**Kick-off: sealant dispensing cell**

Customers who seal small cast housings still lay the bead by hand, and they scrap parts with gaps and tails. We will build them a floor-standing, three-axis Cartesian dispensing cell that works from standard 310 ml sealant cartridges. Plan for 30 a year.

**The work**
- The first job is a bead round the rim of a die-cast lid, 79.8 x 100 x 18 mm. The bead must end without a drip.
- Later jobs need a 250 x 250 mm working area and 80 mm of lift.
- Moves between beads run at 400 mm/s or more. The needle returns to a taught point within ±0.05 mm.
- The head carries 5 kg. The table carries 11 kg of fixture and work.
- The sealant needs 4 bar at the valve. At least 500 ml must run between refills.

**The site**
- Supply is 230 V single phase, 500 W, and shop air at 5 bar through a 10 mm tube. The hall is at 10 to 35 °C.
- Floor space is 1250 x 1000 mm at most, knobs and hinges included. Two people must be able to roll the cell through a door 1.0 m wide and 2.1 m high. Mass is 250 kg at most.

**The operator**
- One person, standing and gloved, loads by hand from the front. The work surface is 850 to 1050 mm above the floor.
- Hands are kept from moving parts to ISO 13855.
- If power or air fails, no sealant may run and the head may not drop.

**Cost**
Parts and labour should stay under 20,000 euros a cell.

**Who makes it**
We are a special-machine builder with our own machining, fabrication and assembly. Regular suppliers cover castings, mouldings, forgings, printing, sheet metal, extrusion, springs, gears, circuit boards and finishing.

**Design reasoning**

**What moves, and what stands still**

The heaviest load in this cell may be the customer's fixture with its work, 11 kg, so I first ask whether it should move. With a fixed table, a whole bridge must travel over it. A beam of 125 x 75 x 5 mm tube, 512 mm long, weighs 7.4 kg. With the cross axis and a loaded head on it, more than 20 kg would move, on two rails far apart with two drives kept in step. A moving table is about 13 kg on one screw. The cost aim settles it: the table moves in Y, and a fixed portal carries X and Z.

The portal could be a single post with an arm. The moving head is about 5.4 kg plus 5 kg of tool, or 102 N. At 378 mm from one 50 x 75 x 3 mm post, 230 mm tall, it tilts the post 0.15 mrad and lowers the needle by 0.055 mm. Teaching removes that until somebody changes the tool. A second post is one more short tube, so I use two.

All three strokes come from the working area: 300 x 300 x 100 mm. Measured from the table's centre, the needle reaches 135 and 165 mm in X, and 132 and 168 mm in Y. That covers the 250 mm square. Lowered, the tip is 2 mm over the table.

**A hand coming in at the front**

A front door costs the operator two movements for every part, so the front stays open behind a light curtain with 14 mm resolution. ISO 13855 then asks for 2000 mm/s times the stopping time. I add up 65 ms for curtain, relay, braking and drive, which makes 130 mm. The nearest nip is where the table's slider meets the end block of the Y axis, 140 mm behind the beams.

Braking takes 35 ms of that, and it is the hardest load on the drives. From 500 mm/s it means 14.3 m/s².

- **Y:** 13 kg x 14.3 = 186 N, plus the inertia of rotor and screw. A 100 W servo on a 10 mm lead gives 0.32 x 2π x 0.88 / 0.010 = 177 N continuously and three times that briefly.
- **X:** 10.4 kg x 14.3 = 149 N. The 200 W servo gives 354 N continuously. That is generous, and the place to save if the cost runs over.
- **Z:** 6.4 kg weighs 63 N, and stopping from 300 mm/s brings it to 118 N. A 100 W servo on a 6 mm lead gives 295 N.

Each screw runs in a pair of angular-contact bearings at the driven end and floats at the other. The head's overhang puts about 14 N m on the X rails. They are 49 mm apart, so each of the four blocks sees roughly 150 N at rest and about 400 N when X brakes, where such blocks are rated in kilonewtons.

The Y motor sits in line, because there is room behind it. In line on X, the motor would end 12 mm from the left pane. I fold it back on a 1:1 belt into the hollow beam, which is empty anyway. The Z motor folds back too and stands above the X axis, 72 mm nearer the beam than its own screw. It has a spring-applied brake of 0.32 N m, and the raised head needs only 63 N x 6 mm / 2π = 0.06 N m.

**Sealant that stops when told**

One 310 ml cartridge misses the 500 ml target and two meet it. Both feed one hose, with a check valve at each base so that neither fills the other.

At 4 bar, a cartridge piston of 46.6 mm bore needs 682 N. A 40 mm air cylinder gives 628 N on 5 bar. A 50 mm cylinder would reach 982 N, but it weakens with every dip in the shop air, so I add an air booster. At the feed regulator's 7 bar the cartridge sees 5.2 bar, which leaves 1.2 bar for the hose. Cartridge base and cylinder block share one 12 mm back plate, so the thrust stays inside the stand. Two feeds at 880 N, 46 mm from the plate's middle, bend it to about 21 MPa at a row of screw holes.

The valve's poppet opens downward and closes upward, so closing draws a little sealant back and the bead should end clean. Air on the 25 mm piston opens it with 245 N against a spring that starts at about 100 N. Sealant at 5.2 bar pushes the poppet with at most 69 N, so the spring alone holds it shut. The PTFE seat is a full cone. Spring and air together press it to (100 + 198) N / 104 mm² = 2.9 MPa.

Without current, the dump valve shuts off the supply and vents the head's valves, and the feed valves vent their cylinders.

**Frame, deck and mass**

The frame is welded from 50 x 3 mm square tube in S235, with front legs of 75 x 50 mm. A 12 mm deck in aluminium weighs 30 kg. In steel it would be 88 kg and take the cell to about 278 kg, so it is aluminium. Two ribs run under the portal's posts.

Welding pulls tube out of line, so the portal's feet and the pad for the X axis are milled after welding. Dowels in the deck then square the portal to the Y axis. Nothing is reamed at assembly: each dowel is pressed into one piece, and the next slips over it with a hole or a slot.

The table top is at 942 mm. Castors carry the cell once the levelling feet are screwed up.

**Making thirty**

At this volume I avoid moulds and casting patterns. Sheet parts are laser-cut and folded, valve parts are turned, and the two belt guards are laser-sintered in PA12. The exception is extrusion. X and Y share one body section and one cover section, so each die serves 60 lengths a year. Even so, a press's minimum run may be more than a year's stock. The Z body is different and needed only 30 times, so it is milled from the block.

The guard is 30 x 2 mm tube with 5 mm polycarbonate panes. Gloves rule out a touch screen, so the panel has 24 lit push buttons, three selectors, a rocker and a stop button. Motors, drives, rails, screws, air units and controls are bought, except for one small board of our own that switches the air valves.

**Cables, assembly and service**

The Z cables and two air tubes run through a carrier behind the beam. Each of its straight runs changes by half the stroke, 150 mm or five links. One spare link in each run makes twelve with the bend. The X motor's cables go down inside the left post. In the cabinet, motor and signal cables have separate ducts, and a fan draws air through.

The frame comes first, then deck and portal. The cabinet is wired on the bench and slides in from behind. Each axis is built and run before its cover goes on, and its ball nut is tightened last, so that it centres on its screw. Y, X and Z go on in that order, then the valve, the feeds and the guard. A side door gives access to the cartridges. The X motor draws out to the left once the left pane and the belt guard are off.

**Check against the brief**

The model that follows doesn't yet have four things that I ask for below: the taller guarding, the in-line Z motor, safe limits on Y or a curtain further forward, and a valve that empties the booster. It can't be released until it has them all, and until the feed door is proven or has a lock.

- Working area and lift: met, 300 x 300 x 100 mm for 250 x 250 x 80 mm.
- Speed: met, 500 mm/s in X and Y at 3000 rpm; Z runs at 300 mm/s, so the 400 mm/s holds for moves across the work only.
- Repeatability of ±0.05 mm: to be tested; I expect 0.02 mm.
- 5 kg and 11 kg: met by the drive sums above. How far the single Z rail lets the tool twist when X brakes is to be tested.
- Lid: met, with 1.7 mm of play between its rails before clamping. Clean bead end: to be tested.
- 500 ml: met, about 600 ml of the 620 ml loaded, as the plungers stop 5 mm above the cartridges' floors. 4 bar at the valve: to be tested with the real sealant at 10 °C, when it is stiffest.
- Power: met by what the axes use, though not by the motors' ratings: 400 W plus 24 V x 4 A = 496 W, and drive losses come on top. Even if the braking forces above acted all the time at full speed, they would take 149 N x 0.5 m/s + 186 N x 0.5 m/s + 118 N x 0.3 m/s = 203 W. With the 96 W that makes 299 W and leaves 201 W for friction and losses. The average draw is to be tested.
- Air: met, 5 bar through a 10 mm inlet.
- Heat at 35 °C: to be tested.
- Floor space: met, about 1134 x 895 mm over hinges and stop button, of 1250 x 1000 mm. Door: met, 895 mm deep and 1845 mm high, for 1.0 x 2.1 m. Mass: not shown yet, about 220 kg as drawn and about 9 kg more with the guard at 1750 mm. So near 250 kg, the new total has to be worked out.
- Work height: met, 942 mm, between 850 and 1050 mm. Gloves: to be tested, as the push buttons are only 24.5 mm apart, centre to centre.
- ISO 13855: missed as a whole. Through the curtain there are 10 mm in hand on a calculated stopping time, which must be measured on the first cell. That holds for work no larger than the 150 mm table. Work 250 mm long has to come within 120 mm of the beams, so for it Y has to be held to 400 mm/s and stopped 7 mm short of its front end. It then stops in about 58 ms, which asks 116 mm. The model lacks both limits. They need drives that watch speed and position safely, or else the curtain must move at least 17 mm forward. But the cell has no roof, and an arm can reach over the curtain at 1426 mm or the guard at 1495 mm. It needs a taller curtain and guard before sale. Their height has to be worked out from the reach over them to the head and to the feeds' plungers. The signal tower stands 350 mm above the guard, so for the 2.1 m door the guard must stay under 1750 mm, or the tower must move. The feed door isn't proven either: the plungers enter the cartridges 75 mm behind it, and at 1600 mm/s that leaves 47 ms to stop them. Unless a measurement proves that, the door needs a lock.
- Power or air failure: the spring holds the sealant once the valve is shut. To shut it, 100 - 69 = 31 N must beat the friction of the seals. That is to be tested, and if the valve sticks, it needs a stronger spring. The head I count as missed: it is held, but the brake acts through the belt, so a broken belt would let it fall. The braked motor must sit in line on the Z screw, as on Y. That puts it 72 mm further from the beam and adds 6.3 N x 0.072 m = 0.45 N m to the 14 N m on the X rails, which their blocks bear easily. Its housing has to be worked out, with a new hold for the cable carrier's bracket, which hangs on the motor plate, and a way for the cables and the valve's air tubes round the motor.
- Cost: not costed; parts and labour have to be added up before release. The moving table, welded tube, shared sections and stock drives serve it.

Two more things stay open. Opening the feed door stops the cell, so a cartridge can't be changed during work; the customers must be asked about that. And the booster holds some air after shutdown, which is let off by hand at its relief valve; a label on the panel just under the valve says so. It still needs a valve that empties it at shutdown.

design.py (build123d, millimetres) builds the pieces and their assembly, and ends with product, the parts list, where each made piece names the folder of its shop programs. Its other words: bodies: what moves as one, the first standing still; joins: how the copies of a body hold; joints: a tree, each at 0 in the pose drawn; stops: copies that meet at the end of a range; loops: pins that close a linkage; couples: gears, screws, belts and cables; springs: their two ends; cables: drawn only; order: each copy with the way it comes from, and how far; show: about six seconds of the product at work; carries: the load of its use; yearly: how many are made in a year; spec: the ratings, loads, sizes and flows of such a product; drives: what moves each axis; tools: tool points with their payload; tolerances: datums, sizes and fits that matter, by piece. Part 1 of 6:

FILE: design.py
"""Floor-standing three-axis dispensing workcell with two cartridge feeds."""
import math
from collections import defaultdict
from contextlib import contextmanager
from types import SimpleNamespace as Sizes

from build123d import *


RIGHT, LEFT, BACK, FRONT, UP, DOWN = (1, 0, 0), (-1, 0, 0), (0, 1, 0), (0, -1, 0), (0, 0, 1), (0, 0, -1)
BOTH = (-1, 1)
CUT = Mode.SUBTRACT

# Threads and fasteners
PITCH = {3: 0.5, 4: 0.7, 5: 0.8, 6: 1, 8: 1.25, 16: 2}
CLEAR = {3: 3.4, 4: 4.5, 5: 5.5, 6: 6.6, 8: 9}
HEAD_ROOM = {3: 6, 4: 8, 5: 9.5, 6: 11}
CAP_HEAD = {3: (5.5, 2.5), 4: (7, 3), 5: (8.5, 4), 6: (10, 5), 8: (13, 6)}  # diameter, key
BUTTON_HEAD = {3: (5.7, 2), 4: (7.6, 2.5), 5: (9.5, 3), 6: (10.5, 4)}
G18, G14 = Sizes(d=9.728, pitch=0.907), Sizes(d=13.157, pitch=1.337)  # ISO 228 pipe threads
DOWEL, DOWEL_SLIP, DOWEL_L, LEAD_IN = 4, 4.02, 16, 0.3  # a stock oversize reamer gives the slip fit
DRIVER_SLOT = Sizes(wide=1.5, deep=1.5, run=10)
WASHERS = {3: (7, 3.2, 0.5), 5: (10, 5.3, 1)}  # outside, bore, thickness
CLINCH = {3: (4.2, 6.3, 1.5), 4: (5.4, 7.9, 2), 6: (8.7, 11, 4)}  # hole, body, height
RIVET_NUTS = {4: Sizes(hole=6, head=9, neck=4.7, long=7.7, thread=4.5, grams=1.4), 5: Sizes(hole=7, head=10, neck=5.6, long=8.8, thread=5.5, grams=2)}  # long: as set
RIVET_HEAD, KEY_HOLE = 1, 12
GLANDS = {25: Sizes(hole=25.4, flats=30, high=30, hexagon=7.2, neck=25.8, bore=17, thread=9, nut=(32, 6), grams=(16, 3)),
          40: Sizes(hole=40.4, flats=53, high=46, hexagon=11, neck=46.3, bore=32, thread=14, nut=(50, 9.5), grams=(75, 10))}

# Frame
WIDTH, DEPTH = 1100, 850
TUBE, WALL, TUBE_R, LEG_DEEP = 50, 3, 5, 75
RUNNER_Z, FRAME_TOP, DECK_T = 95, 848, 12
LOW_TOP, RAIL_UNDER, DECK = RUNNER_Z + TUBE, FRAME_TOP - TUBE, FRAME_TOP + DECK_T
SIDE_X, END_Y = (WIDTH - TUBE) / 2, (DEPTH - TUBE) / 2
LEG_FRONT, REAR_Y = -165, END_Y - WALL
MID_RAIL_L = REAR_Y - LEG_FRONT - 1.5 * TUBE
MID_RAIL_Y = LEG_FRONT + TUBE + MID_RAIL_L / 2
FOOT_Y = 398
BOSS = Sizes(d=24, collar=34, collar_t=4, long=16, thread=16)
CASTOR = Sizes(plate=(90, 100), plate_t=10, holes=(46, 76), top_t=2.5, wheel=70, wide=54, trail=20, high=83)
CASTOR_AT = [(s * x, y) for x, y in ((500, -305), (400, 370)) for s in BOTH]
FASCIA = (215, 69)
DECK_SCREW_X, RIB_SCREW_Y = (-440, -100, 200, 470), (-150, 90)

# Cabinet and air panel
SHEET, THIN = 2, 1.5
CABINET = Sizes(wide=996, front=175, deep=247, high=651, lip=26)
CABINET_SCREWS = [(-300, REAR_Y), (300, REAR_Y), (0, 260)]
COVER_SCREW_X, COVER_SCREW_IN = (-460, -155, 155, 460), 16
GEAR = Sizes(wide=840, high=470, flange=20, rise=25, z=485)  # mounting plate
DRIVE_AT, DRIVE_HOLES = [(360, 115), (290, 115), (220, 115)], [(0, -78), (0, 78)]
DRIVE_SOCKETS, DRIVE_FACE = {"supply": -60, "24 V": -36, "torque off": -12, "control": 12, "motor": 36, "encoder": 60}, 138
CONTROLLER_AT, CONTROLLER_HOLES, CONTROLLER_SOCKETS, CONTROLLER_FACE = (-20, 115), (100, 140), (40, 0, -40), 68
BOARD = Sizes(at=(-280, 115), size=(100, 70), t=1.6, holes=(90, 60), hole=3.2, lift=10)
BOARD_TERMINALS = {"supply": (-31, -25), "inputs": (8, -25), "head valves": (-15, 25), "feed valves": (14, 25)}
DIN = Sizes(at=(40, -125), long=640, screws=(-310, 0, 310))  # EN 60715 rail
DIN_UNITS = {"Breaker": (270, 36, 70), "Noise filter": (210, 45, 70), "Contactor": (145, 45, 85), "Power supply": (70, 40, 113),
             "Safety relay": (-5, 90, 110), "Sequencer": (-130, 110, 75), "Terminal blocks": (-245, 80, 45)}  # place, width, depth
EARTH_BAR, DECK_EARTH = Sizes(at=(345, -205), long=136, side=8, screws=(-62, 62), ways=11), (-465, 60)
DUCT = Sizes(long=680, wide=30, high=60, wall=1.5, pitch=20, screws=(-300, 0, 300))
DUCTS = {"signal": (40, -4), "power": (40, -40), "lower": (-75, -205)}
VENTS = Sizes(y=315, z=460, pitch=210, long=190, wide=6)
FAN = Sizes(y=290, z=660, side=120, thick=25, holes=105)
INLET = Sizes(y=290, z=260, cut=(28, 48), holes=40)  # IEC 60320 C14
VALVE_CABLE_AT = (474, 182)
PANEL_CLIP = Sizes(x=(240, 418), wide=10, lift=10, room=(14, 7), wall=1.5, screw=16)
DRAIN_AT, FILTER_AT, HAND_VALVE_AT, BOOSTER_AT, SWITCH_AT = (-145, 283), (108, 330), (180, 618), (362, 620), (452, 680)
VALVE_PORTS = {4: (38,), 2: (31, 45)}  # from the panel: one on each 3/2 valve, two on each 5/3 valve
MANIFOLD_AT, STATION, SPINDLE = {4: (97, 428), 2: (357, 340)}, 24, 8
GALLERIES, GALLERY_Z = (-18, 0, 18), 16  # exhaust, pressure, exhaust; each runs from end to end
TWIN_PITCH, RELIEF_AT = 16, (52, -66, 34)
VENT_LABEL = Sizes(at=(68, -102), size=(50, 25), t=0.5)  # on the panel, under the booster's relief valve
DUMP_OUTLET, DUMP_VENT = (-37, 38, GALLERY_Z), (-34, -14, 30)
AIR_OUT, BOWL_THREAD = 42, 52  # drain's axis from the panel
AIR_SCREWS = {DRAIN_AT: [(-26, -22), (-26, 6)], FILTER_AT: [(30, -14), (30, 14)], HAND_VALVE_AT: [(0, -24), (0, 24)],
              BOOSTER_AT: [(-40, -36), (-40, 36), (40, 36)], SWITCH_AT: [(-23, 8), (23, 8)],
              **{at: [(s * 22, s * (n * STATION / 2 + 8)) for s in BOTH] for n, at in MANIFOLD_AT.items()}}
GAUGES = Sizes(t=3, left=360, right=WIDTH / 2 + RIVET_HEAD, y=-215, z=(590, 795), x=(407, 489), dial_z=709, knob_z=634, screw_y=-128, screw_z=(620, 765))

# Portal
PORTAL = Sizes(x=-193, half=215, front=165, under=1100, foot=(120, 130), foot_t=10, bolts=(92, 100), dowel=(0, -52), dowel_d=8, cable_z=(80, 190))
PORTAL_Y = PORTAL.front + LEG_DEEP / 2
POST_X = [PORTAL.x + s * PORTAL.half for s in BOTH]
BEAM = Sizes(left=-445, long=512, high=125, wall=5, r=8, notches={-1: (36, 42), 1: (120, 20)}, notch_r=6)  # front and rear notch: length, half height
PAD = Sizes(x=(3, 448), t=5, ledge=6, rise=2)  # the X axis's seat
CABLE_HOLE = 24

# Linear axes. In each, x runs from the fixed bearing housing along the stroke and z rises from the mounting face.
RAIL_15 = Sizes(size=15, high=10, pitch=40, top=16, gap=4, wide=32, long=42, steel=27, holes=(20, 25), screw=12, grams=(1.06, 59))
RAIL_12 = Sizes(size=12, high=8, pitch=25, top=13, gap=3, wide=27, long=35, steel=22, holes=(15, 20), screw=10, grams=(0.65, 34))
RAIL_SINK = 4.5
NUT_15 = Sizes(screw=15, d=28, long=47, flange=48, flats=40, circle=38, m=5, grams=230)
NUT_12 = Sizes(screw=12, d=24, long=40, flange=40, flats=30, circle=32, m=4, grams=137)
NUT_FLANGE = 10
NUT_PLAY = 0.5  # in the slider: the nut centres itself on its screw, and its flange is tightened last
B7000, B708 = Sizes(name="7000", d=10, out=26, wide=8, ring=15, end=8), Sizes(name="708", d=8, out=22, wide=7, ring=12.5, end=6)
B608, B686 = Sizes(name="608", d=8, out=22, wide=7, ring=12.5, groove=7.6, clip=0.8), Sizes(name="686", d=6, out=13, wide=5, ring=8.2, groove=5.7, clip=0.7)
SERVO_200 = Sizes(watts=200, m=5, side=60, pilot=50, circle=70, shaft=14, out=30, long=80, rotor=30, torque=0.64, grams=(640, 180))
SERVO_100 = Sizes(watts=100, m=4, side=40, pilot=30, circle=46, shaft=8, out=25, long=72, rotor=20, torque=0.32, grams=(340, 90))
SERVO_BRAKED = Sizes(**{**vars(SERVO_100), "long": 96, "grams": (540, 100)})
MOTOR_FLANGE = 6
BELT_5M = Sizes(pitch=5, teeth=20, centres=85, inset=0.57, groove=1.5, back=1.1, hub=24)
BELT_3M = Sizes(pitch=3, teeth=24, centres=72, inset=0.38, groove=0.9, back=0.8, hub=17)
BELT_W, PULLEY_HUB, PULLEY_L = 9, 6, 18
SIDE_T, SIDE_TOP, WING, SLIDER_TOP, COVER_UNDER, CROWN, EAR_TOP = 3, 48, 50, 62, 64, 70, 72
SHOULDER, PILOT, CAP_GAP, SPACER, BUMPER, BUMPER_IN = 4, 2, 0.4, 3, 8, 4
SWITCH_HOLES, SWITCH_REACH = 16, 7  # a switch trips so far before the magnet is over it
SOCKET = Sizes(x=7, z=6, d=8, pitch=0.5, tail=5, collar=3, nose=7, plug=30, lead=1.2)  # M8 connector, IEC 61076-2-104
RAIL_SEAT = Sizes(deep=1, spare=1, r=5.5)  # each rail lies against one wall of a groove
SLOT_RUN = 2  # of two dowels, one stands in a slot
WIDE_MODULE = dict(half=45, floor=10, screw_z=43, span=436, end_t=20, stroke=300, over=5, home=63, pose=363, slider=50, nut_face=50, block_x=23,
                   rail_from=12, rail_long=410, ears=[(-50, -37), (-8, 8), (37, 50)], ear_screws=(-43.5, 43.5), ear_dowel=0, foot_y=(24, 12),
                   cap=(48, 16), cover_y=26, bumper=(30, 40), switch_y=0, magnet_x=0, wire_side=-1, floating=B608, seat=4, mount_m=6)
X = Sizes(**WIDE_MODULE, name="X", lead=10, rail=RAIL_15, rail_y=(-24.5, 24.5), nut=NUT_15, fixed=B7000, motor=SERVO_200, belt=BELT_5M, plate=8, hub=30,
          mounts=[(x, s * 36.5) for x in (75, 240, 405) for s in BOTH], dowels=[],
          base="frame", body="X carriage", plane=Plane((-393, PORTAL.front - PAD.t, 1165), RIGHT, FRONT))
Y = Sizes(**WIDE_MODULE, name="Y", lead=10, rail=RAIL_12, rail_y=(-26, 26), nut=NUT_12, fixed=B708, motor=SERVO_100, belt=None, plate=48, hub=28,
          mounts=[(x, 0) for x in (90, 195, 300, 405)], dowels=[(340, 0), (25, 0)],
          base="frame", body="Y table", plane=Plane((-165, 166, DECK), FRONT, UP))
ADAPTER_T, HEAD_X = 10, X.plane.origin.X + X.pose
Z = Sizes(name="Z", half=30, floor=8, screw_z=46, span=204, end_t=12, stroke=100, over=4, home=52, pose=52, slider=43, nut_face=27, block_x=21.5,
          rail_from=5, rail_long=194, ears=[(-43, 27)], ear_screws=(-36, 20), ear_dowel=-8, foot_y=(20, 10), cap=(40, 12), cover_y=16, bumper=(19, 26),
          switch_y=21, magnet_x=20, wire_side=1, floating=B686, seat=2, mount_m=5, mounts=[(x, s * 20) for x in (92, 166) for s in BOTH], dowels=[(116, -20), (116, 20)],
          lead=6, rail=RAIL_15, rail_y=(0,), nut=NUT_12, fixed=B708, motor=SERVO_BRAKED, belt=BELT_3M, plate=6, hub=27,
          base="X carriage", body="Z head", plane=Plane((HEAD_X, X.plane.origin.Y - EAR_TOP - ADAPTER_T, 1294), DOWN, FRONT))
for a in (X, Y, Z):
    a.housing = SHOULDER + 2 * a.fixed.wide - PILOT
    a.lock = SHOULDER + 2 * a.fixed.wide + SPACER
    a.inner, a.ear_y, a.cover = a.half - 4.5, a.half - 2.5, a.half - 8
    a.rail_z = a.floor - RAIL_SEAT.deep
    a.under = a.rail_z + a.rail.top
    a.switches = [a.magnet_x + a.home + a.stroke / 2 + s * (a.stroke / 2 + a.over / 2 + SWITCH_REACH) for s in BOTH]  # they trip halfway from the stroke's end to the bumper
    a.face = CAP_GAP - a.housing  # the cap seats on the outer rings alone
    a.ends = (a.face / 2, a.span + a.end_t / 2)
Z_DROP = Z.plane.origin.Z - X.plane.origin.Z
END_CAP_T, END_CAP_SCREWS = 3, [(s * y, z) for y, z in ((35, 20), (33, 53)) for s in BOTH]
PLATE_HALF, GUARD_WALL, Z_COVER_T = 30, 2.5, 5
X_PLATE = Sizes(half=39, top=25, screw=(33, 17), shift=3)  # slides on the bearing housing to tension the belt
X_GUARD, Z_GUARD = Sizes(deep=35 + CAP_GAP, screws=[(-36, 52), (36, 52)]), Sizes(deep=24, screws=[(-22, 10), (22, 10)], z=(-50, 68))
COUPLING = Sizes(d=20, long=24, screws=(4, 20))

# Table and fixture
TABLE = Sizes(side=150, t=10, shift=25, grid=25)
FIXTURE = Sizes(x=50, wide=18.5, long=130, high=18, screws=100, grip=8, stop=(70, 16, 14), lead=3, thumb_z=11)
THUMB_SCREW = 40
WORK = (79.8, 100, 18)

# Cable carrier
LINK = Sizes(pitch=30, wide=36, high=20, cheek=2, pin=6, y=265, top=1297, turn=-187, screw=20, screw_y=9, rolling=29.9)
SPARE_LINKS = 1  # stay straight in the shorter run at each end of the stroke
UPPER_LINKS = math.ceil(X.stroke / 2 / LINK.pitch) + SPARE_LINKS
LINK_BENDS = [0] * (1 + SPARE_LINKS) + [30] * 6 + [0] * UPPER_LINKS
LINK_LOW = LINK.top - LINK.pitch / math.tan(math.radians(15))
TRAY = Sizes(x=-350, long=250, wide=50, drop=38, bare=30, screws=(60, 190), screw_z=1150)
ARM = Sizes(t=3, x=(-26, 70), y=(130, 288), drop=45, screw_y=140, screw_x=15)

# Dispensing valve, from its seat face upward
HEAD_PLATE = Sizes(wide=64, top=43, bottom=-122, t=8)
VALVE = Sizes(y=-40, z=1113, d=32, spigot=12, inlet_z=20, inlet_flat=13, air_z=81, air_flat=15, air_half=8, seat_z=(28, 48), seat_flat=10, holes=17, screw_z=33, dowel_z=43,
              dowel_in=5, window=(50, 63), spine=8.5, stroke=2, tip=-69, top=126, elbow=27)
VALVE_MOUNT = Sizes(size=(56, 44), t=8, screws=(42, 30), nose=(26, 19))
VALVE_MOUNT_Z = VALVE.z + sum(VALVE.seat_z) / 2
HEAD_FACE = Z.plane.origin.Y - EAR_TOP - HEAD_PLATE.t
VALVE_REACH = HEAD_FACE - VALVE.y - VALVE.seat_flat
BODY_OUTSIDE = [(11.3, 0), (11.3, 2.5), (12, 3.2), (12, 10), (11.2, 10), (11.2, 12), (15.5, 12), (16, 12.5), (16, 117.5), (15.5, 118)]
BODY_BORES = Sizes(seat=(18, 4), chamber=(7, 27), stem=(4.2, 31), seals=(9, 41.5), gland=(10, 50), guide=(11, 70.7), guide_lead=(11, 72, 12.5), spring=(20, 90),
                   cylinder=(25, 106.5), lead=(25, 109.2, 27), core=(27, 110.7), cap=(28, 118))  # diameter, upper end; an O-ring's lead-in widens to a third size
OUTLET_OUTSIDE = [(7.5, -23), (8, -22.5), (8, -17), (15, -7), (15, 11), (14.5, 11.5)]
OUTLET_BORES = Sizes(tip=(8, -11), chamber=(15, -1), core=(23, 0.7), thread=(24, 11.5))
TOP_CAP_OUTSIDE = [(12, 101.5), (12.4, 101.9), (12.4, 102.8), (10.4, 102.8), (10.4, 106), (12.4, 106), (12.4, 111), (13.3, 111), (14, 111.7), (14, 116), (13.2, 116),
                   (13.2, 118), (16, 118), (16, 125), (15, 126)]
TOP_CAP_BORES = Sizes(way=(4.2, 119), port=(5, 126))
PISTON_OUTSIDE = [(5, 58.9), (5.47, 59.4), (5.47, 66.3), (3.9, 66.3), (3.9, 68.8), (5.47, 68.8), (5.47, 93), (12.15, 93), (12.45, 93.3), (12.45, 94.7), (10.4, 94.7),
                  (10.4, 97.9), (12.45, 97.9), (12.45, 100)]
PISTON_THREAD = 8
SPRING = Sizes(d=18, wire=2, coils=5, free=34, z=(BODY_BORES.guide_lead[1], PISTON_OUTSIDE[6][1]))  # shuts the valve with 100 N when the air is off
STEM_OUTSIDE = [(1.1, -2.3), (1.5, -1.9), (1.5, 2), (1.15, 2), (1.15, 3.3), (2, 3.3), (2, 51.5), (1.5, 53.5), (1.5, 64.6), (1.1, 65)]  # the cone opens the seals
STEM_THREAD = 55
POPPET_OUTSIDE, POPPET_THREAD = [(3.5, -7.5), (6.5, -4.5), (6.5, -1), (2.2, 3.3)], 6.4
SEAT = Sizes(d=17.9, bore=6, mouth=13, z=(-1, 4))  # the poppet bears on all of a 90 degree cone: 3 MPa under spring and air
SEAL = Sizes(d=8.9, bore=4.1, housing=5, recess=(7.2, 2.4), flat=1.25)
GLAND_OUTSIDE, GLAND_FLATS = [(4.4, 43.5), (5, 44.1), (5, 48.9), (4.3, 48.9), (4.3, 50.5), (7, 50.5), (7, 54.5)], 12
ADAPTER_OUTSIDE = [(2, -45), (2.24, -37), (4.4, -37), (5, -36.4), (5, -31.6), (4.3, -31.6), (4.3, -30), (6.5, -30), (6.5, -24), (3.3, -24), (3.3, -22.4), (4, -22.4),
                   (4, -14.6), (3.4, -14)]  # Luer cone, ISO 80369-7
ADAPTER_BORE, ADAPTER_FLATS = 2.5, 11
TIP_NUT_OUTSIDE = [(7, -41.5), (7, -32.5), (6.5, -32)]  # draws the needle's flange onto the cone
TIP_NUT_BORES = Sizes(lip=(6.6, -40), core=(9, -38.3), thread=(10, -32))
TIP_SEAL = Sizes(d=12, bore=8.1, t=1)  # the adapter's thread squeezes it; drawn at its free thickness
NEEDLE = Sizes(d=1.6, bore=1.2, hub=-53, top=-48, flange=-39)

# Cartridge feeds
FEED = Sizes(x=395, y=100, half=57.5, wide=190, t=12, plate_y=140, top=1480, foot_y=(50, 200), foot_screws=(160, 120), edge_screws=(-65, 0, 65),
             block=70, front=35, screw_x=25, down=150, up=100, plunger_z=1132)
FEED_X, FEED_BACK = [FEED.x + s * FEED.half for s in BOTH], FEED.plate_y - FEED.y
BASE = Sizes(z=932, high=48, screw_z=(12, 36), socket=5, port_z=11, nozzle=15, nozzle_l=17, thread=20, seal=(21, 1.9))
SADDLE = Sizes(z=1110, high=20, screw_z=(10,), gap=0.5, wide=80, clamp_x=33.5)
CYLINDER_BLOCK = Sizes(z=1312, high=45, screw_z=(10, 35))
CYLINDER = Sizes(bore=40, d=42, cap=46, long=423, nose=32, nose_l=20, rod=14, ports=(22, 408), chamber=83, piston=30)
REED = Sizes(long=30, wide=11, high=12, saddle=7, band=8, band_t=0.5, turn=-40, early=2)
CYLINDER.switches = [CYLINDER.chamber + CYLINDER.piston / 2 + z for z in (REED.early, FEED.down + FEED.up - REED.early)]  # over the piston's magnet at each end of the stroke
HOLDER, CARTRIDGE = Sizes(d=54, wall=2, long=175), Sizes(d=49.2, bore=46.6, long=215)
PLUNGER = Sizes(d=40, long=30, thread=18)  # goes inside the skirt of the cartridge's piston
BULKHEAD, HOSE = Sizes(y=-35, z=1068, reach=48), 16

# Guard and control column
BAR, BAR_WALL, BAR_R, GUARD_TOP, PANE_T, PANE_HOLE, PANE_EDGE = 30, 2, 4, 1495, 5, 7, 11
GUARD_H = GUARD_TOP - DECK
GUARD_X, GUARD_Y, PARTITION_X, COLUMN_X, COLUMN_Y = (WIDTH - BAR) / 2, (DEPTH - BAR) / 2, 280, 375, -245
PARTITION_FACE = PARTITION_X - BAR / 2 - RIVET_HEAD
COLUMN_MID = ((COLUMN_X + GUARD_X) / 2, (COLUMN_Y - GUARD_Y) / 2)
BAY_Y, REAR_X, NARROW_X = (COLUMN_Y + GUARD_Y) / 2, (PARTITION_X - GUARD_X) / 2, (PARTITION_X + COLUMN_X) / 2
PANE_Z = (BAR / 2, GUARD_H / 2, GUARD_H - BAR / 2)
SILL_SCREWS, PARTITION_SCREWS, NARROW_SCREW, ROOF_SCREWS = (-220, 220), (-85, 260), 15, (-45, 45)
FACE_Z, LOW_PANE_Z, FACE_IN, BOX_Z, CROSS_RAIL_Z = (367, 609), (24, 333), 6, (430, 540), 347
FACE_HALF = (GUARD_X - COLUMN_X) / 2 - FACE_IN
BOX = Sizes(wide=127, deep=96, z=(364, 603), cable=(-43, 72))  # hangs on the left post alone
BOX_X = COLUMN_X + BAR / 2 + RIVET_HEAD + BOX.wide / 2
HINGE = Sizes(y=GUARD_Y - BAR / 2, z=(120, 515), side=50, holes=30, leaf=5, axis=12, knuckle=12, pin=6, middle=16, swing=90)  # feed bay door
LATCH = Sizes(y=COLUMN_Y + BAR / 2 + RIVET_HEAD, wide=18, z=(270, 368), screw_z=(280, 358), deep=22, magnet=7, finger=(-185, 319))
STRIP = Sizes(wide=116, z=(382, 596), t=3, high=10, screws=((40, 414), (40, 590), (-30, 414), (-40, 590)))  # terminal board
CURTAIN = Sizes(side=30, z=(14, 568), screw_z=(9, 573), blind=2, caps=(36, 14))  # the field begins 16 above the deck
BUTTON_PITCH, BUTTON_HOLE = 24.5, 16
BUTTON_ROWS = {574: "WGGGO", 545: "GRRRR", 510: "RKGKG", 487: "  ROR", 459: "  GGG", 434: "  GGG", 395: "  RRO"}  # O: round selector
BUTTONS = [((k - 2) * BUTTON_PITCH, z, kind) for z, row in BUTTON_ROWS.items() for k, kind in enumerate(row) if kind != " "]
LENSES = {"W": ("White lens", "#d8dcec"), "G": ("Green lens", "#6b9a1c"), "R": ("Red lens", "#a81c14"), "K": ("Black lens", "#26262c")}
STOP_AT, STOP_HOLE, ROCKER_AT, ROCKER_CUT = (-34, 395), 22, (-40, 464), (22, 30)
TOWER = Sizes(at=(-12, -5), d=56, pole=18, foot=48, tiers=(148, 213, 278), lens=54, high=346)
ROOF_T = 3

# Cable ways through the deck: place and hole
AXES_WAY, HEAD_WAY, BAY_WAY = ROOF_WAYS = (-465, 300), (80, 300), (420, 300)
FEED_WAY, COLUMN_WAY, CURTAIN_WAYS = (450, 235), (410, -290), ((-460, -355), (302, -355))
DECK_WAYS = {**dict.fromkeys((*ROOF_WAYS, FEED_WAY), 40), **dict.fromkeys((COLUMN_WAY, *CURTAIN_WAYS), 20)}
CLIP = Sizes(at=(-285, 272), t=4, wide=40, foot=32, high=72, holes=(26, 54), screw=(20, 10))


# ---------------------------------------------------------------- features

def on(at, way=UP, x=None):
    """A place at a point, with its z along way."""
    return Plane(Vector(at), x or (BACK if way[0] else RIGHT), way).location


def grid(wide, deep, z=0, at=(0, 0)):
    return [(at[0] + i * wide / 2, at[1] + j * deep / 2, z) for i in BOTH for j in BOTH]


def block(xs, ys, zs, mode=Mode.ADD, r=0):
    """A box between limits; a single number is a centred size. r rounds its upright edges."""
    (x0, x1), (y0, y1), (z0, z1) = [sorted(v) if isinstance(v, tuple) else (-v / 2, v / 2) for v in (xs, ys, zs)]
    with BuildSketch(Plane(((x0 + x1) / 2, (y0 + y1) / 2, z0))) as plan:
        RectangleRounded(x1 - x0, y1 - y0, r) if r else Rectangle(x1 - x0, y1 - y0)
    extrude(plan.sketch, z1 - z0, mode=mode)


def rod(d, long, at=(0, 0, 0), way=UP, mode=Mode.ADD):
    with Locations(on(at, way)):
        Cylinder(d / 2, long, align=(Align.CENTER, Align.CENTER, Align.MIN), mode=mode)


def hexagon(flats, long, at=(0, 0, 0), way=UP, mode=Mode.ADD):
    with BuildSketch(Plane(on(at, way))) as plan:
        RegularPolygon(flats / 2, 6, major_radius=False)
    extrude(plan.sketch, long, mode=mode)


def prism(outline, x0, x1, mode=Mode.ADD):
    """A (y, z) outline drawn along x."""
    with BuildSketch(Plane.YZ.offset(x0)) as section:
        Polygon(*outline, align=None)
    extrude(section.sketch, x1 - x0, dir=RIGHT, mode=mode)


def mirrored(half):
    return half + [(-y, z) for y, z in reversed(half)]


def turned(outside, bores=(), at=(0, 0, 0), way=UP, mode=Mode.ADD):
    """Revolves an (r, z) outline, given from the bottom up, round stepped bores (diameter, upper end, and a cone's diameter there)."""
    inside, z = [], outside[0][1]
    for d, top, *cone in bores or [(0, outside[-1][1])]:
        inside, z = inside + [(d / 2, z), ((cone or [d])[0] / 2, top)], top
    with BuildSketch(Plane(on(at, way) * Plane.XZ.location)) as section:
        Polygon(*outside, *reversed(dict.fromkeys(inside)), align=None)
    revolve(section.sketch, Axis(at, way), mode=mode)


def holes(points, face, d, depth, kind="drill", pitch=0, blind=False):
    """Holes into the face that looks along `face`: drilled, flat-bottomed, reamed, bored or tapped."""
    inward = tuple(-Vector(face))
    for at in points:
        if kind in ("ream", "bore"):
            turned([(d / 2 + LEAD_IN, 0), (d / 2, LEAD_IN), (d / 2, depth)], at=at, way=inward, mode=CUT)
    with Locations([on(at, inward) for at in points]):
        low = (Align.CENTER, Align.CENTER, Align.MIN)
        if kind not in ("ream", "bore"):
            Cylinder(d / 2, depth, align=low, mode=CUT)
        if blind and kind in ("tap", "ream"):
            Cylinder(core(d, pitch) / 2, depth + run_out(pitch), align=low, mode=CUT)


def slots(points, face, wide, depth, along, run):
    """Milled slots; run is the distance between the centres of their ends."""
    for at in points:
        with BuildSketch(Plane(at, along, face)) as plan:
            SlotCenterToCenter(run, wide)
        extrude(plan.sketch, -depth, mode=CUT)


def hole_and_slot(pair, face, depth, blind=False):
    """Slips over two dowels: the hole locates, and the slot, which points at it, clocks."""
    holes(pair[:1], face, DOWEL_SLIP, depth, "ream", blind=blind)
    slots(pair[1:], face, DOWEL_SLIP, depth, tuple((Vector(pair[1]) - Vector(pair[0])).normalized()), SLOT_RUN)


def core(d, pitch):
    """The drill ahead of a tap or reamer."""
    return round(d - (pitch or 0.2) + 0.001, 1)


def run_out(pitch):
    return 2 * pitch or 1


def tapped(points, face, m, depth, blind=False, pitch=0):
    holes(points, face, m, depth, "tap", pitch or PITCH[m], blind)


def clinch_holes(points, face, m, t=SHEET):
    holes(points, face, CLINCH[m][0], t)


def rivet_holes(points, face, m, t):
    holes(points, face, RIVET_NUTS[m].hole, t)


def counterbored(points, face, m, depth, sink):
    holes(points, face, HEAD_ROOM[m], sink, "flat", blind=True)
    holes(points, face, CLEAR[m], depth)


def tube(long, wide=TUBE, high=TUBE, wall=WALL, r=TUBE_R, start=None):
    """Rectangular tube along x, centred unless it has a start."""
    with BuildSketch(Plane.YZ.offset(-long / 2 if start is None else start)) as section:
        RectangleRounded(wide, high, r)
        if r > wall:
            RectangleRounded(wide - 2 * wall, high - 2 * wall, r - wall, mode=CUT)
        else:
            Rectangle(wide - 2 * wall, high - 2 * wall, mode=CUT)
    extrude(section.sketch, long)


def folded(line, t, ys):
    """Sheet along an (x, z) middle line with square bends of inside radius t, between two y."""
    points = [Vector(p) for p in line]
    normals = [(b - a).normalized().rotate(Axis.Z, 90) * (t / 2) for a, b in zip(points, points[1:])]
    shifts = [normals[0], *(m + n for m, n in zip(normals, normals[1:])), normals[-1]]
    with BuildSketch(Plane.XZ.offset(-ys[0])) as section:
        Polygon(*[p + s for p, s in zip(points, shifts)], *[p - s for p, s in zip(points, shifts)][::-1], align=None)
        for k in range(1, len(points) - 1):
            inward = shifts[k] * math.copysign(1, normals[k - 1].cross(normals[k]).Z)
            fillet(section.vertices().sort_by_distance(points[k] + inward)[0], t)
            fillet(section.vertices().sort_by_distance(points[k] - inward)[0], 2 * t)
    extrude(section.sketch, ys[1] - ys[0], dir=BACK)


# ---------------------------------------------------------------- frame and deck

def make_runner():
    with BuildPart() as runner:
        tube(DEPTH - 2 * WALL)
        holes([(s * FOOT_Y, 0, -TUBE / 2) for s in BOTH], DOWN, BOSS.d, WALL)
    return runner.part


def make_front_leg(gauge_plate=False):
    with BuildPart() as leg:
        tube(RAIL_UNDER - LOW_TOP, LEG_DEEP, start=0)
        if gauge_plate:
            rivet_holes([(z - LOW_TOP, GAUGES.screw_y - LEG_FRONT - LEG_DEEP / 2, -TUBE / 2) for z in GAUGES.screw_z], DOWN, 5, WALL)
    return leg.part


def make_gauge_leg():
    return make_front_leg(gauge_plate=True)


def frame_rail(long, screws=()):
    with BuildPart() as rail:
        tube(long)
        if screws:
            holes([(x, 0, TUBE / 2) for x in screws], UP, 7.5, WALL)  # wide, for the welded frame
            holes([(x, 0, -TUBE / 2) for x in screws], DOWN, KEY_HOLE, WALL)
    return rail.part


def make_rear_leg():
    return frame_rail(RAIL_UNDER - LOW_TOP)


def make_low_front_rail():
    return frame_rail(WIDTH - 2 * TUBE)


def make_low_rear_rail():
    return frame_rail(WIDTH - 2 * TUBE, [x for x, y in CABINET_SCREWS if x])


def make_low_middle_rail():
    return frame_rail(MID_RAIL_L, [y - MID_RAIL_Y for x, y in CABINET_SCREWS if not x])


def make_deck_rail():
    return frame_rail(WIDTH - 2 * WALL, DECK_SCREW_X)


def make_deck_side_rail():
    return frame_rail(DEPTH - 2 * TUBE)


def make_deck_rib():
    return frame_rail(DEPTH - 2 * TUBE, RIB_SCREW_Y)


def plain_plate(wide, deep, t, r):
    with BuildPart() as plate:
        block(wide, deep, (0, t), r=r)
    return plate.part


def make_tube_cap():
    return plain_plate(TUBE, TUBE, WALL, TUBE_R)


def make_fascia():
    return plain_plate(*FASCIA, WALL, 2)


def make_castor_plate():
    with BuildPart() as plate:
        block(*CASTOR.plate, (0, CASTOR.plate_t), r=6)
        tapped(grid(*CASTOR.holes), DOWN, 8, CASTOR.plate_t)
    return plate.part


BOSS_OUTSIDE = [(BOSS.collar / 2, -BOSS.collar_t), (BOSS.collar / 2, 0), (BOSS.d / 2 - 0.1, 0), (BOSS.d / 2 - 0.1, BOSS.long - 1), (BOSS.d / 2 - 1.1, BOSS.long)]


def make_foot_boss():
    with BuildPart() as boss:
        turned(BOSS_OUTSIDE, [(BOSS.thread, BOSS.long)])
    return boss.part


DECK_SCREWS = [(x, s * END_Y) for x in DECK_SCREW_X for s in BOTH] + [(x, y) for x in POST_X for y in RIB_SCREW_Y]
PORTAL_BOLTS = [p[:2] for x in POST_X for p in grid(*PORTAL.bolts, at=(x, PORTAL_Y))]
PORTAL_DOWELS = [(x + PORTAL.dowel[0], PORTAL_Y + PORTAL.dowel[1]) for x in POST_X]
FEED_SCREWS = [p[:2] for p in grid(*FEED.foot_screws, at=(FEED.x, sum(FEED.foot_y) / 2))]
GUARD_SCREWS = [p for s in SILL_SCREWS for p in ((-GUARD_X, s), (REAR_X + s, GUARD_Y), (PARTITION_X, BAY_Y + s), (GUARD_X, BAY_Y + s))]
CLIP_SCREWS = [(CLIP.at[0] + CLIP.screw[0], CLIP.at[1] + s * CLIP.screw[1]) for s in BOTH]


def level(points, z):
    return [(p[0], p[1], z) for p in points]


def make_deck():
    under_y = lambda points: [(Y.plane.origin.X, Y.plane.origin.Y - x, DECK_T) for x, _ in points]
    with BuildPart() as deck:
        block(WIDTH, DEPTH, (0, DECK_T), r=3)
        tapped([(*DECK_EARTH, 0)], DOWN, 4, 8, blind=True)
        tapped(level(PORTAL_BOLTS, DECK_T), UP, 8, DECK_T)
        holes(level(PORTAL_DOWELS, DECK_T), UP, PORTAL.dowel_d, DECK_T, "ream")
        tapped(level(DECK_SCREWS + FEED_SCREWS + GUARD_SCREWS, DECK_T), UP, 6, DECK_T)
        tapped(level(CLIP_SCREWS, DECK_T), UP, 4, DECK_T)
        holes(under_y(Y.mounts), UP, CLEAR[6], DECK_T)
        holes(under_y(Y.dowels), UP, DOWEL, DECK_T, "ream")
        for at, d in DECK_WAYS.items():
            holes([(*at, DECK_T)], UP, d, DECK_T, "flat")
    return deck.part


CLIP_LINE = [(CLIP.foot, CLIP.t / 2), (0, CLIP.t / 2), (0, CLIP.high)]


def make_cable_bracket():
    with BuildPart() as bracket:
        folded(CLIP_LINE, CLIP.t, (-CLIP.wide / 2, CLIP.wide / 2))
        holes([(CLIP.screw[0], s * CLIP.screw[1], CLIP.t) for s in BOTH], UP, CLEAR[4], CLIP.t)
        holes([(CLIP.t / 2, 0, z) for z in CLIP.holes], RIGHT, 16, CLIP.t)
    return bracket.part


# ---------------------------------------------------------------- cabinet

AIR_PANEL_LINE = [(s * (CABINET.wide - SHEET) / 2, z) for s, z in ((-1, -CABINET.deep), (-1, -SHEET / 2), (1, -SHEET / 2), (1, -CABINET.deep))]
LID_LINE = [(SHEET, SHEET / 2), (CABINET.deep - SHEET / 2, SHEET / 2), (CABINET.deep - SHEET / 2, CABINET.lip)]
GEAR_LINE = mirrored([(-GEAR.high / 2 - GEAR.flange, SHEET / 2 - GEAR.rise), (-GEAR.high / 2, SHEET / 2 - GEAR.rise), (-GEAR.high / 2, -SHEET / 2)])
GAUGE_LINE = [(GAUGES.left - GAUGES.right, -GAUGES.t / 2), (GAUGES.t / 2, -GAUGES.t / 2), (GAUGES.t / 2, GAUGES.y - GAUGES.screw_y - 20)]
GEAR_SCREWS = ([(x + i, y + j) for x, y in DRIVE_AT for i, j in DRIVE_HOLES], [p[:2] for p in grid(*CONTROLLER_HOLES, at=CONTROLLER_AT)],
               [(DIN.at[0] + x, DIN.at[1]) for x in DIN.screws], [(x + i, y) for x, y in DUCTS.values() for i in DUCT.screws],
               [(EARTH_BAR.at[0] + x, EARTH_BAR.at[1]) for x in EARTH_BAR.screws])
PANEL_CLIP_SCREWS = [(x, VALVE_CABLE_AT[1] + PANEL_CLIP.screw - LOW_TOP) for x in PANEL_CLIP.x]
PANEL_SCREWS = [(x + i, z + j - LOW_TOP) for (x, z), pattern in AIR_SCREWS.items() for i, j in pattern] + PANEL_CLIP_SCREWS


def make_air_panel():
    """Front and side walls of the cabinet. y is the height above its lower edge; z points out of the front."""
    side = lambda y, z: (CABINET.wide / 2, z - LOW_TOP, CABINET.front - y)
    with BuildPart() as panel:
        folded(AIR_PANEL_LINE, SHEET, (0, CABINET.high))
        clinch_holes(level(PANEL_SCREWS, 0), UP, 4)
        holes([(VALVE_CABLE_AT[0], VALVE_CABLE_AT[1] - LOW_TOP, 0)], UP, GLANDS[25].hole, SHEET)
        holes([side(y, z) for y, z, _ in grid(FAN.holes, FAN.holes, at=(FAN.y, FAN.z))], RIGHT, CLEAR[4], SHEET)
        clinch_holes([side(INLET.y + s * INLET.holes / 2, INLET.z) for s in BOTH], RIGHT, 3)
        with BuildSketch(Plane(side(FAN.y, FAN.z), DOWN, RIGHT)):  # fan grille
            with GridLocations(48, 10, 2, 10):
                SlotOverall(44, 6)
        with BuildSketch(Plane(side(INLET.y, INLET.z), DOWN, RIGHT)):
            Rectangle(*INLET.cut)
        with BuildSketch(Plane((-CABINET.wide / 2, VENTS.z - LOW_TOP, CABINET.front - VENTS.y), BACK, LEFT)):  # vents in the left wall
            with GridLocations(VENTS.pitch, 1, 3, 1):
                SlotOverall(VENTS.long, VENTS.wide)
        extrude(amount=-SHEET, mode=CUT)
    return panel.part


def cabinet_lid(ways, d):
    """Floor or roof. x runs from the cabinet's front to the lip that takes the rear cover."""
    with BuildPart() as lid:
        folded(LID_LINE, SHEET, (SHEET - CABINET.wide / 2, CABINET.wide / 2 - SHEET))
        for s in BOTH:  # clears the panel's bends
            block((0, 3 * SHEET), (s * (CABINET.wide / 2 - 3 * SHEET), s * CABINET.wide / 2), (0, SHEET), CUT)
        clinch_holes([(CABINET.deep, y, COVER_SCREW_IN) for y in COVER_SCREW_X], RIGHT, 4)
        holes([(y - CABINET.front, x, SHEET) for x, y in ways], UP, d, SHEET)
    return lid.part


def make_cabinet_floor():
    return cabinet_lid(CABINET_SCREWS, CLINCH[6][0])


def make_cabinet_roof():
    return cabinet_lid(ROOF_WAYS, GLANDS[40].hole)


def make_rear_cover():
    with BuildPart() as cover:
        with BuildSketch():
            RectangleRounded(CABINET.wide, CABINET.high - 4, 3)
            with Locations((330, -180)), GridLocations(70, 14, 3, 10):  # air inlet, opposite the fan
                SlotOverall(60, 6, mode=CUT)
        extrude(amount=THIN)
        holes([(x, s * (CABINET.high / 2 - COVER_SCREW_IN), THIN) for x in COVER_SCREW_X for s in BOTH], UP, 5.5, THIN)
    return cover.part


def make_mounting_plate():
    """x runs down the plate and y across it."""
    with BuildPart() as plate:
        folded(GEAR_LINE, SHEET, (-GEAR.wide / 2, GEAR.wide / 2))
        clinch_holes([(-y, x, 0) for pattern in GEAR_SCREWS for x, y in pattern], UP, 4)
        clinch_holes([(-y, x, 0) for x, y, _ in grid(*BOARD.holes, at=BOARD.at)], UP, 3)
    return plate.part


def make_output_board():
    with BuildPart() as board:
        block(*BOARD.size, (0, BOARD.t))
        holes(grid(*BOARD.holes, BOARD.t), UP, BOARD.hole, BOARD.t)
    return board.part


def make_gauge_plate():
    low, high = GAUGES.z
    with BuildPart() as plate:
        folded(GAUGE_LINE, GAUGES.t, (0, high - low))
        holes([(x - GAUGES.right, GAUGES.dial_z - low, 0) for x in GAUGES.x], UP, 45.5, GAUGES.t)
        holes([(x - GAUGES.right, GAUGES.knob_z - low, 0) for x in GAUGES.x], UP, 30.5, GAUGES.t)
        holes([(GAUGES.t, z - low, GAUGES.y - GAUGES.screw_y) for z in GAUGES.screw_z], RIGHT, 6, GAUGES.t)
    return plate.part


# ---------------------------------------------------------------- portal

POST_L, POST_HOLE_Z = PORTAL.under - DECK - PORTAL.foot_t, [DECK + PORTAL.foot_t + z for z in PORTAL.cable_z]
BEAM_Z = PORTAL.under + BEAM.high / 2
AXIS_ON_BEAM = (X.plane.origin.X - BEAM.left, X.plane.origin.Z - BEAM_Z)


def make_portal_foot():
    with BuildPart() as foot:
        block(*PORTAL.foot, (0, PORTAL.foot_t), r=6)
        holes(grid(*PORTAL.bolts, PORTAL.foot_t), UP, 10, PORTAL.foot_t)
        slots([(*PORTAL.dowel, 0)], DOWN, PORTAL.dowel_d, PORTAL.foot_t, RIGHT, SLOT_RUN)  # squares the portal to the Y axis
    return foot.part


def make_portal_post():
    with BuildPart() as post:
        tube(POST_L, LEG_DEEP, start=0)
        holes([(z, LEG_DEEP / 2, 0) for z in PORTAL.cable_z], BACK, CABLE_HOLE, WALL)
    return post.part


def make_beam():
    """The X motor lies inside; its plate passes through the front notch and its sockets through the rear one."""
    wall = lambda side: [(AXIS_ON_BEAM[0] + x, side * LEG_DEEP / 2, AXIS_ON_BEAM[1] + y) for x, y in X.mounts]
    with BuildPart() as beam:
        tube(BEAM.long, LEG_DEEP, BEAM.high, BEAM.wall, BEAM.r, start=0)
        for side, (long, half) in BEAM.notches.items():
            with BuildSketch(Plane((0, side * LEG_DEEP / 2, AXIS_ON_BEAM[1]), RIGHT, (0, side, 0))):
                RectangleRounded(2 * long, 2 * half, BEAM.notch_r)
            extrude(amount=-BEAM.wall, mode=CUT)
        holes(wall(-1), FRONT, CLEAR[6], BEAM.wall)
        holes(wall(1), BACK, KEY_HOLE, BEAM.wall)
        tapped([(TRAY.x + x - BEAM.left, LEG_DEEP / 2, TRAY.screw_z - BEAM_Z) for x in TRAY.screws], BACK, 4, BEAM.wall)
    return beam.part


def make_axis_pad():
    """Welded to the beam and milled with the portal's feet. In the X axis's directions; its body stands on the ledge."""
    with BuildPart() as pad:
        block(PAD.x, (-X.half - PAD.ledge, X.half), (-PAD.t, 0))
        block(PAD.x, (-X.half - PAD.ledge, -X.half), (0, PAD.rise))
        holes(level(X.mounts, 0), UP, CLEAR[6], PAD.t)
    return pad.part


def make_beam_cap():
    return plain_plate(LEG_DEEP, BEAM.high, WALL, BEAM.r)


TRAY_TOP = LINK_LOW - LINK.high / 2
TRAY_LINE = [(TRAY.wide, -SHEET / 2), (SHEET / 2, -SHEET / 2), (SHEET / 2, -TRAY.drop)]
ARM_LINE = [(ARM.x[1], ARM.t / 2), (ARM.x[0] - 2 * ARM.t, ARM.t / 2), (ARM.x[0] - 2 * ARM.t, -ARM.drop)]
FIXED_END_X = LINK.turn + (SPARE_LINKS + 0.5) * LINK.pitch + LINK.screw
MOVING_END_X = LINK.turn + (UPPER_LINKS + 0.5) * LINK.pitch + LINK.screw


def make_carrier_tray():
    """x runs back from the beam; y runs to the left from the tray's left end."""
    with BuildPart() as tray:
        folded(TRAY_LINE, SHEET, (-TRAY.long, 0))
        block((0, 3 * SHEET), (-TRAY.bare, 0), (-TRAY.drop, 0), CUT)  # clears the encoder's plug
        holes([(SHEET, -x, TRAY.screw_z - TRAY_TOP) for x in TRAY.screws], RIGHT, 5, SHEET)
        clinch_holes([(LINK.y - PORTAL.front - LEG_DEEP + s * LINK.screw_y, TRAY.x - FIXED_END_X, 0) for s in BOTH], UP, 4)
    return tray.part


def make_carrier_bracket():
    front, rear = ARM.y
    with BuildPart() as bracket:
        folded(ARM_LINE, ARM.t, (0, rear - front))
        block((ARM.x[0] - 10, MOVING_END_X - LINK.screw - HEAD_X), (LINK.y - LINK.wide / 2 - 8 - front, rear - front), (-ARM.drop, ARM.t), CUT)  # clears the free links
        holes([(s * ARM.screw_x, ARM.screw_y - front, ARM.t) for s in BOTH], UP, CLEAR[4], ARM.t)
        clinch_holes([(MOVING_END_X - HEAD_X, LINK.y + s * LINK.screw_y - front, ARM.t) for s in BOTH], UP, 4, ARM.t)
    return bracket.part


# ---------------------------------------------------------------- linear axes

def round_screw(a, x, wide, high=None, z=None):
    """Four points in the cross plane at x, about the screw or another height; a bolt circle if only one size is given."""
    size = (wide, high) if high else (wide / math.sqrt(2),) * 2
    return [(x, y, h) for y, h, _ in grid(*size, at=(0, a.screw_z if z is None else z))]


def rail_holes(a):
    count = int((a.rail_long - 12) // a.rail.pitch) + 1
    return [a.rail_long / 2 + (k - (count - 1) / 2) * a.rail.pitch for k in range(count)]


def block_holes(a, z, x=0):
    return [p for s in BOTH for y in a.rail_y for p in grid(*a.rail.holes, z, (x + s * a.block_x, y))]


def switch_holes(a, z):
    return [(x + s * SWITCH_HOLES / 2, a.switch_y, z) for x in a.switches for s in BOTH]


def pairs(xs, y, z, middle=0):
    return [(x, middle + s * y, z) for x in xs for s in BOTH]


def body_section(a, stock=0):
    inside = a.half - SIDE_T
    floor = [(inside, a.floor)] if a is Z else [(inside, a.floor - 1), (a.inner, a.floor - 1), (a.inner, a.floor + stock)]
    return mirrored([(a.half, 0), (a.half, SIDE_TOP), (inside, SIDE_TOP), *floor])


def rail_grooves(a):
    """The limits of each in x and y."""
    xs = (a.rail_from - RAIL_SEAT.r, a.rail_from + a.rail_long + RAIL_SEAT.r)
    return [(xs, (y - a.rail.size / 2, y + a.rail.size / 2 + RAIL_SEAT.spare)) for y in a.rail_y]


def axis_body(a, grooved=True):
    with BuildPart() as body:
        prism(body_section(a), a.face + CAP_GAP, a.span + a.end_t - CAP_GAP)
        for xs, ys in rail_grooves(a) if grooved else ():
            block(xs, ys, (a.rail_z, a.floor), CUT, RAIL_SEAT.r)
        tapped([(a.rail_from + x, y, 0) for y in a.rail_y for x in rail_holes(a)] + switch_holes(a, 0), DOWN, 3, a.floor)
        tapped(level(a.mounts, 0), DOWN, a.mount_m, a.floor)
        counterbored(pairs(a.ends, a.foot_y[0], 0), DOWN, 4, a.floor, 4.5)
        holes(pairs(a.ends, a.foot_y[1], 0) + level(a.dowels, 0) * (a is Z), DOWN, DOWEL, a.floor, "ream")
        if a is Y:
            holes(level(a.dowels[:1], 0), DOWN, DOWEL_SLIP, a.floor, "ream")
            slots(level(a.dowels[1:], 0), DOWN, DOWEL_SLIP, a.floor - 3, RIGHT, SLOT_RUN)
        tapped([(SOCKET.x, a.wire_side * a.half, a.floor + SOCKET.z)], (0, a.wire_side, 0), SOCKET.d, SIDE_T, pitch=SOCKET.pitch)
    return body.part


def axis_cover(a):
    """Crowned; the Z cover is a flat bar behind the head."""
    start, end = a.face + CAP_GAP, a.span + a.end_t - CAP_GAP
    top = COVER_UNDER + Z_COVER_T if a is Z else CROWN
    with BuildPart() as cover:
        if a is Z:
            block((start, end), 2 * a.cover, (COVER_UNDER, top))
        else:
            with BuildSketch(Plane.YZ.offset(start)):
                with BuildLine():
                    edge = Polyline(*mirrored([(a.cover, COVER_UNDER + 2.5), (a.cover, COVER_UNDER), (a.cover_y - 5, COVER_UNDER), (a.cover_y - 8, COVER_UNDER + 2.5)]))
                    ThreePointArc(edge @ 1, (0, top), edge @ 0)
                make_face()
            extrude(amount=end - start, dir=RIGHT)
        holes(pairs(a.ends, a.cover_y, top), UP, 7, top - COVER_UNDER - 2, "flat", blind=True)
        holes(pairs(a.ends, a.cover_y, COVER_UNDER + 2), UP, CLEAR[3], 2)
    return cover.part

def bearing_block(a, x0, x1, inner_face):
    """What both bearing blocks share: screws and dowels below, cover screws above and a bumper toward the slider."""
    middle = [(x0 + x1) / 2]
    block((x0, x1), 2 * a.inner, (a.floor, COVER_UNDER))
    tapped(pairs(middle, a.foot_y[0], a.floor), DOWN, 4, 10, blind=True)
    hole_and_slot(pairs(middle, a.foot_y[1], a.floor), DOWN, 9, blind=True)
    tapped(pairs(middle, a.cover_y, COVER_UNDER), UP, 3, 7, blind=True)
    holes([(0, *a.bumper)], inner_face, BUMPER, BUMPER_IN, "flat", blind=True)


def bearing_housing(a):
    with BuildPart() as housing:
        bearing_block(a, a.face, 0, RIGHT)
        holes([(a.face, 0, a.screw_z)], LEFT, a.fixed.out - 4, -a.face, "flat")
        holes([(a.face, 0, a.screw_z)], LEFT, a.fixed.out, -a.face - SHOULDER, "bore", blind=True)  # H7
        tapped(round_screw(a, a.face, *a.cap), LEFT, 4, 9, blind=True)
        if a is X:
            tapped([(a.face, *p) for p in X_GUARD.screws], LEFT, 4, 9, blind=True)
            tapped(pairs([a.face], *X_PLATE.screw), LEFT, 5, 11, blind=True)
    return housing.part


def make_end_block(a=X):
    with BuildPart() as end:
        bearing_block(a, 0, a.end_t, LEFT)
        holes([(0, 0, a.screw_z)], LEFT, a.floating.out - 3, a.end_t, "flat")
        holes([(0, 0, a.screw_z)], LEFT, a.floating.out, a.seat + a.floating.wide + 0.5, "bore", blind=True)  # H7, the outer ring floats
        if a is not Z:
            tapped([(a.end_t, *p) for p in END_CAP_SCREWS], RIGHT, 4, 7, blind=True)
    return end.part


def make_axis_end_cap():
    with BuildPart() as cap:
        with BuildSketch():
            with BuildLine():
                edge = Polyline(*mirrored([(X.cover, COVER_UNDER + 2.5), (X.half, SIDE_TOP), (X.half, 0.5)]))
                ThreePointArc(edge @ 1, (0, CROWN), edge @ 0)
            make_face()
        extrude(amount=END_CAP_T, dir=UP)
        holes(level(END_CAP_SCREWS, END_CAP_T), UP, CLEAR[4], END_CAP_T)
    return cap.part


def slider(a):
    """Rides on the rail blocks and holds the ball nut; its ears rise past both edges of the cover."""
    with BuildPart() as part:
        block(2 * a.slider, 2 * a.inner + 1, (a.under, a.under + 6))
        block((-a.slider, a.nut_face), 2 * a.inner + 1, (a.under, SLIDER_TOP))
        block((-a.slider, a.nut_face), 2 * a.half + 4, (WING, SLIDER_TOP))
        for xs in a.ears:
            for s in BOTH:
                block(xs, (s * (a.cover + 1), s * (a.half + 2)), (SLIDER_TOP, EAR_TOP))
        for x, y, _ in block_holes(a, 0):
            top = SLIDER_TOP if x < a.nut_face else a.under + 6
            holes([(x, y, top)], UP, HEAD_ROOM[3], top - a.under - 3, "flat", blind=True)
        holes(block_holes(a, a.under), DOWN, CLEAR[3], 3)
        holes([(a.magnet_x, a.switch_y, a.under)], DOWN, 6.1, 3, "flat", blind=True)  # magnet
        tapped(pairs(a.ear_screws, a.ear_y, EAR_TOP), UP, 5, 11, blind=True)
        holes(pairs([a.ear_dowel], a.ear_y, EAR_TOP), UP, DOWEL, 9, "ream", blind=True)
        holes([(a.nut_face, 0, a.screw_z)], RIGHT, max(14, a.nut.screw + 1), a.slider + a.nut_face)
        holes([(a.nut_face, 0, a.screw_z)], RIGHT, a.nut.d + NUT_PLAY, a.nut.long - NUT_FLANGE + 1, "flat", blind=True)
        tapped(round_screw(a, a.nut_face, a.nut.circle), RIGHT, a.nut.m, 8, blind=True)
    return part.part


def bearing_cap(a):
    """Centres on the outer rings and clamps them. Its inner face is x = 0."""
    holes([(0, 0, a.screw_z)], RIGHT, a.fixed.out - 4, min(a.plate, 10), "flat")
    holes([(0, 0, a.screw_z)], RIGHT, a.fixed.out, PILOT, "bore", blind=True)


def make_x_bearing_cap():
    with BuildPart() as cap:
        block((-X.plate, 0), 2 * PLATE_HALF - 2, (X_PLATE.top + 2, COVER_UNDER))
        fillet(cap.edges().filter_by(Axis.X), 4)
        bearing_cap(X)
        holes(round_screw(X, 0, *X.cap), RIGHT, CLEAR[4], X.plate)
    return cap.part


def make_x_motor_plate():
    """Carries the motor into the beam; its two screws are reached from the pulleys' side."""
    motor_z = X.screw_z - X.belt.centres
    with BuildPart() as plate:
        block((-X.plate, 0), 2 * X_PLATE.half, (motor_z - X.motor.side / 2, X_PLATE.top))
        fillet(plate.edges().filter_by(Axis.X), 4)
        holes([(0, 0, motor_z)], RIGHT, X.motor.pilot, X.plate, "bore")  # 60 mm servo flange
        tapped(round_screw(X, 0, X.motor.circle, z=motor_z), RIGHT, X.motor.m, X.plate)
        slots(pairs([0], *X_PLATE.screw), RIGHT, CLEAR[5], X.plate, UP, X_PLATE.shift)
    return plate.part


def make_z_motor_plate():
    motor_z = Z.screw_z - Z.belt.centres
    bracket_z = Z.plane.origin.Y - ARM.screw_y
    with BuildPart() as plate:
        block((-Z.plate, 0), 2 * PLATE_HALF, (bracket_z - 10, Z_GUARD.z[1]))
        fillet(plate.edges().filter_by(Axis.X), 4)
        bearing_cap(Z)
        holes(round_screw(Z, 0, *Z.cap), RIGHT, CLEAR[4], Z.plate)
        holes([(0, 0, motor_z)], RIGHT, Z.motor.pilot + 1.6, Z.plate, "flat")  # with screws a size under its holes, the motor shifts 0.75 each way to tension the belt
        tapped(round_screw(Z, 0, Z.motor.circle, z=motor_z), RIGHT, Z.motor.m - 1, Z.plate)
        tapped([(0, *p) for p in Z_GUARD.screws] + pairs([0], ARM.screw_x, bracket_z), RIGHT, 4, Z.plate)
    return plate.part


def make_coupling_housing():
    with BuildPart() as housing:
        block((-Y.plate, 0), 2 * PLATE_HALF, (Y.screw_z - 21, Y.screw_z + 21))
        fillet(housing.edges().filter_by(Axis.X), 4)
        bearing_cap(Y)
        holes([(-Y.plate, 0, Y.screw_z)], LEFT, COUPLING.d + 4, Y.plate - 8, "flat", blind=True)
        holes([(-Y.plate, 0, Y.screw_z)], LEFT, Y.motor.pilot, 4, "bore", blind=True)  # 40 mm servo flange
        tapped(round_screw(Y, -Y.plate, Y.motor.circle), LEFT, 4, 8, blind=True)
        holes(round_screw(Y, -Y.plate, *Y.cap), LEFT, HEAD_ROOM[4], Y.plate - 8, "flat", blind=True)
        holes(round_screw(Y, 0, *Y.cap), RIGHT, CLEAR[4], 8)
        holes([(Y.housing - Y.hub - x, 0, Y.screw_z + 21) for x in COUPLING.screws], UP, 6, 11)  # key holes
    return housing.part
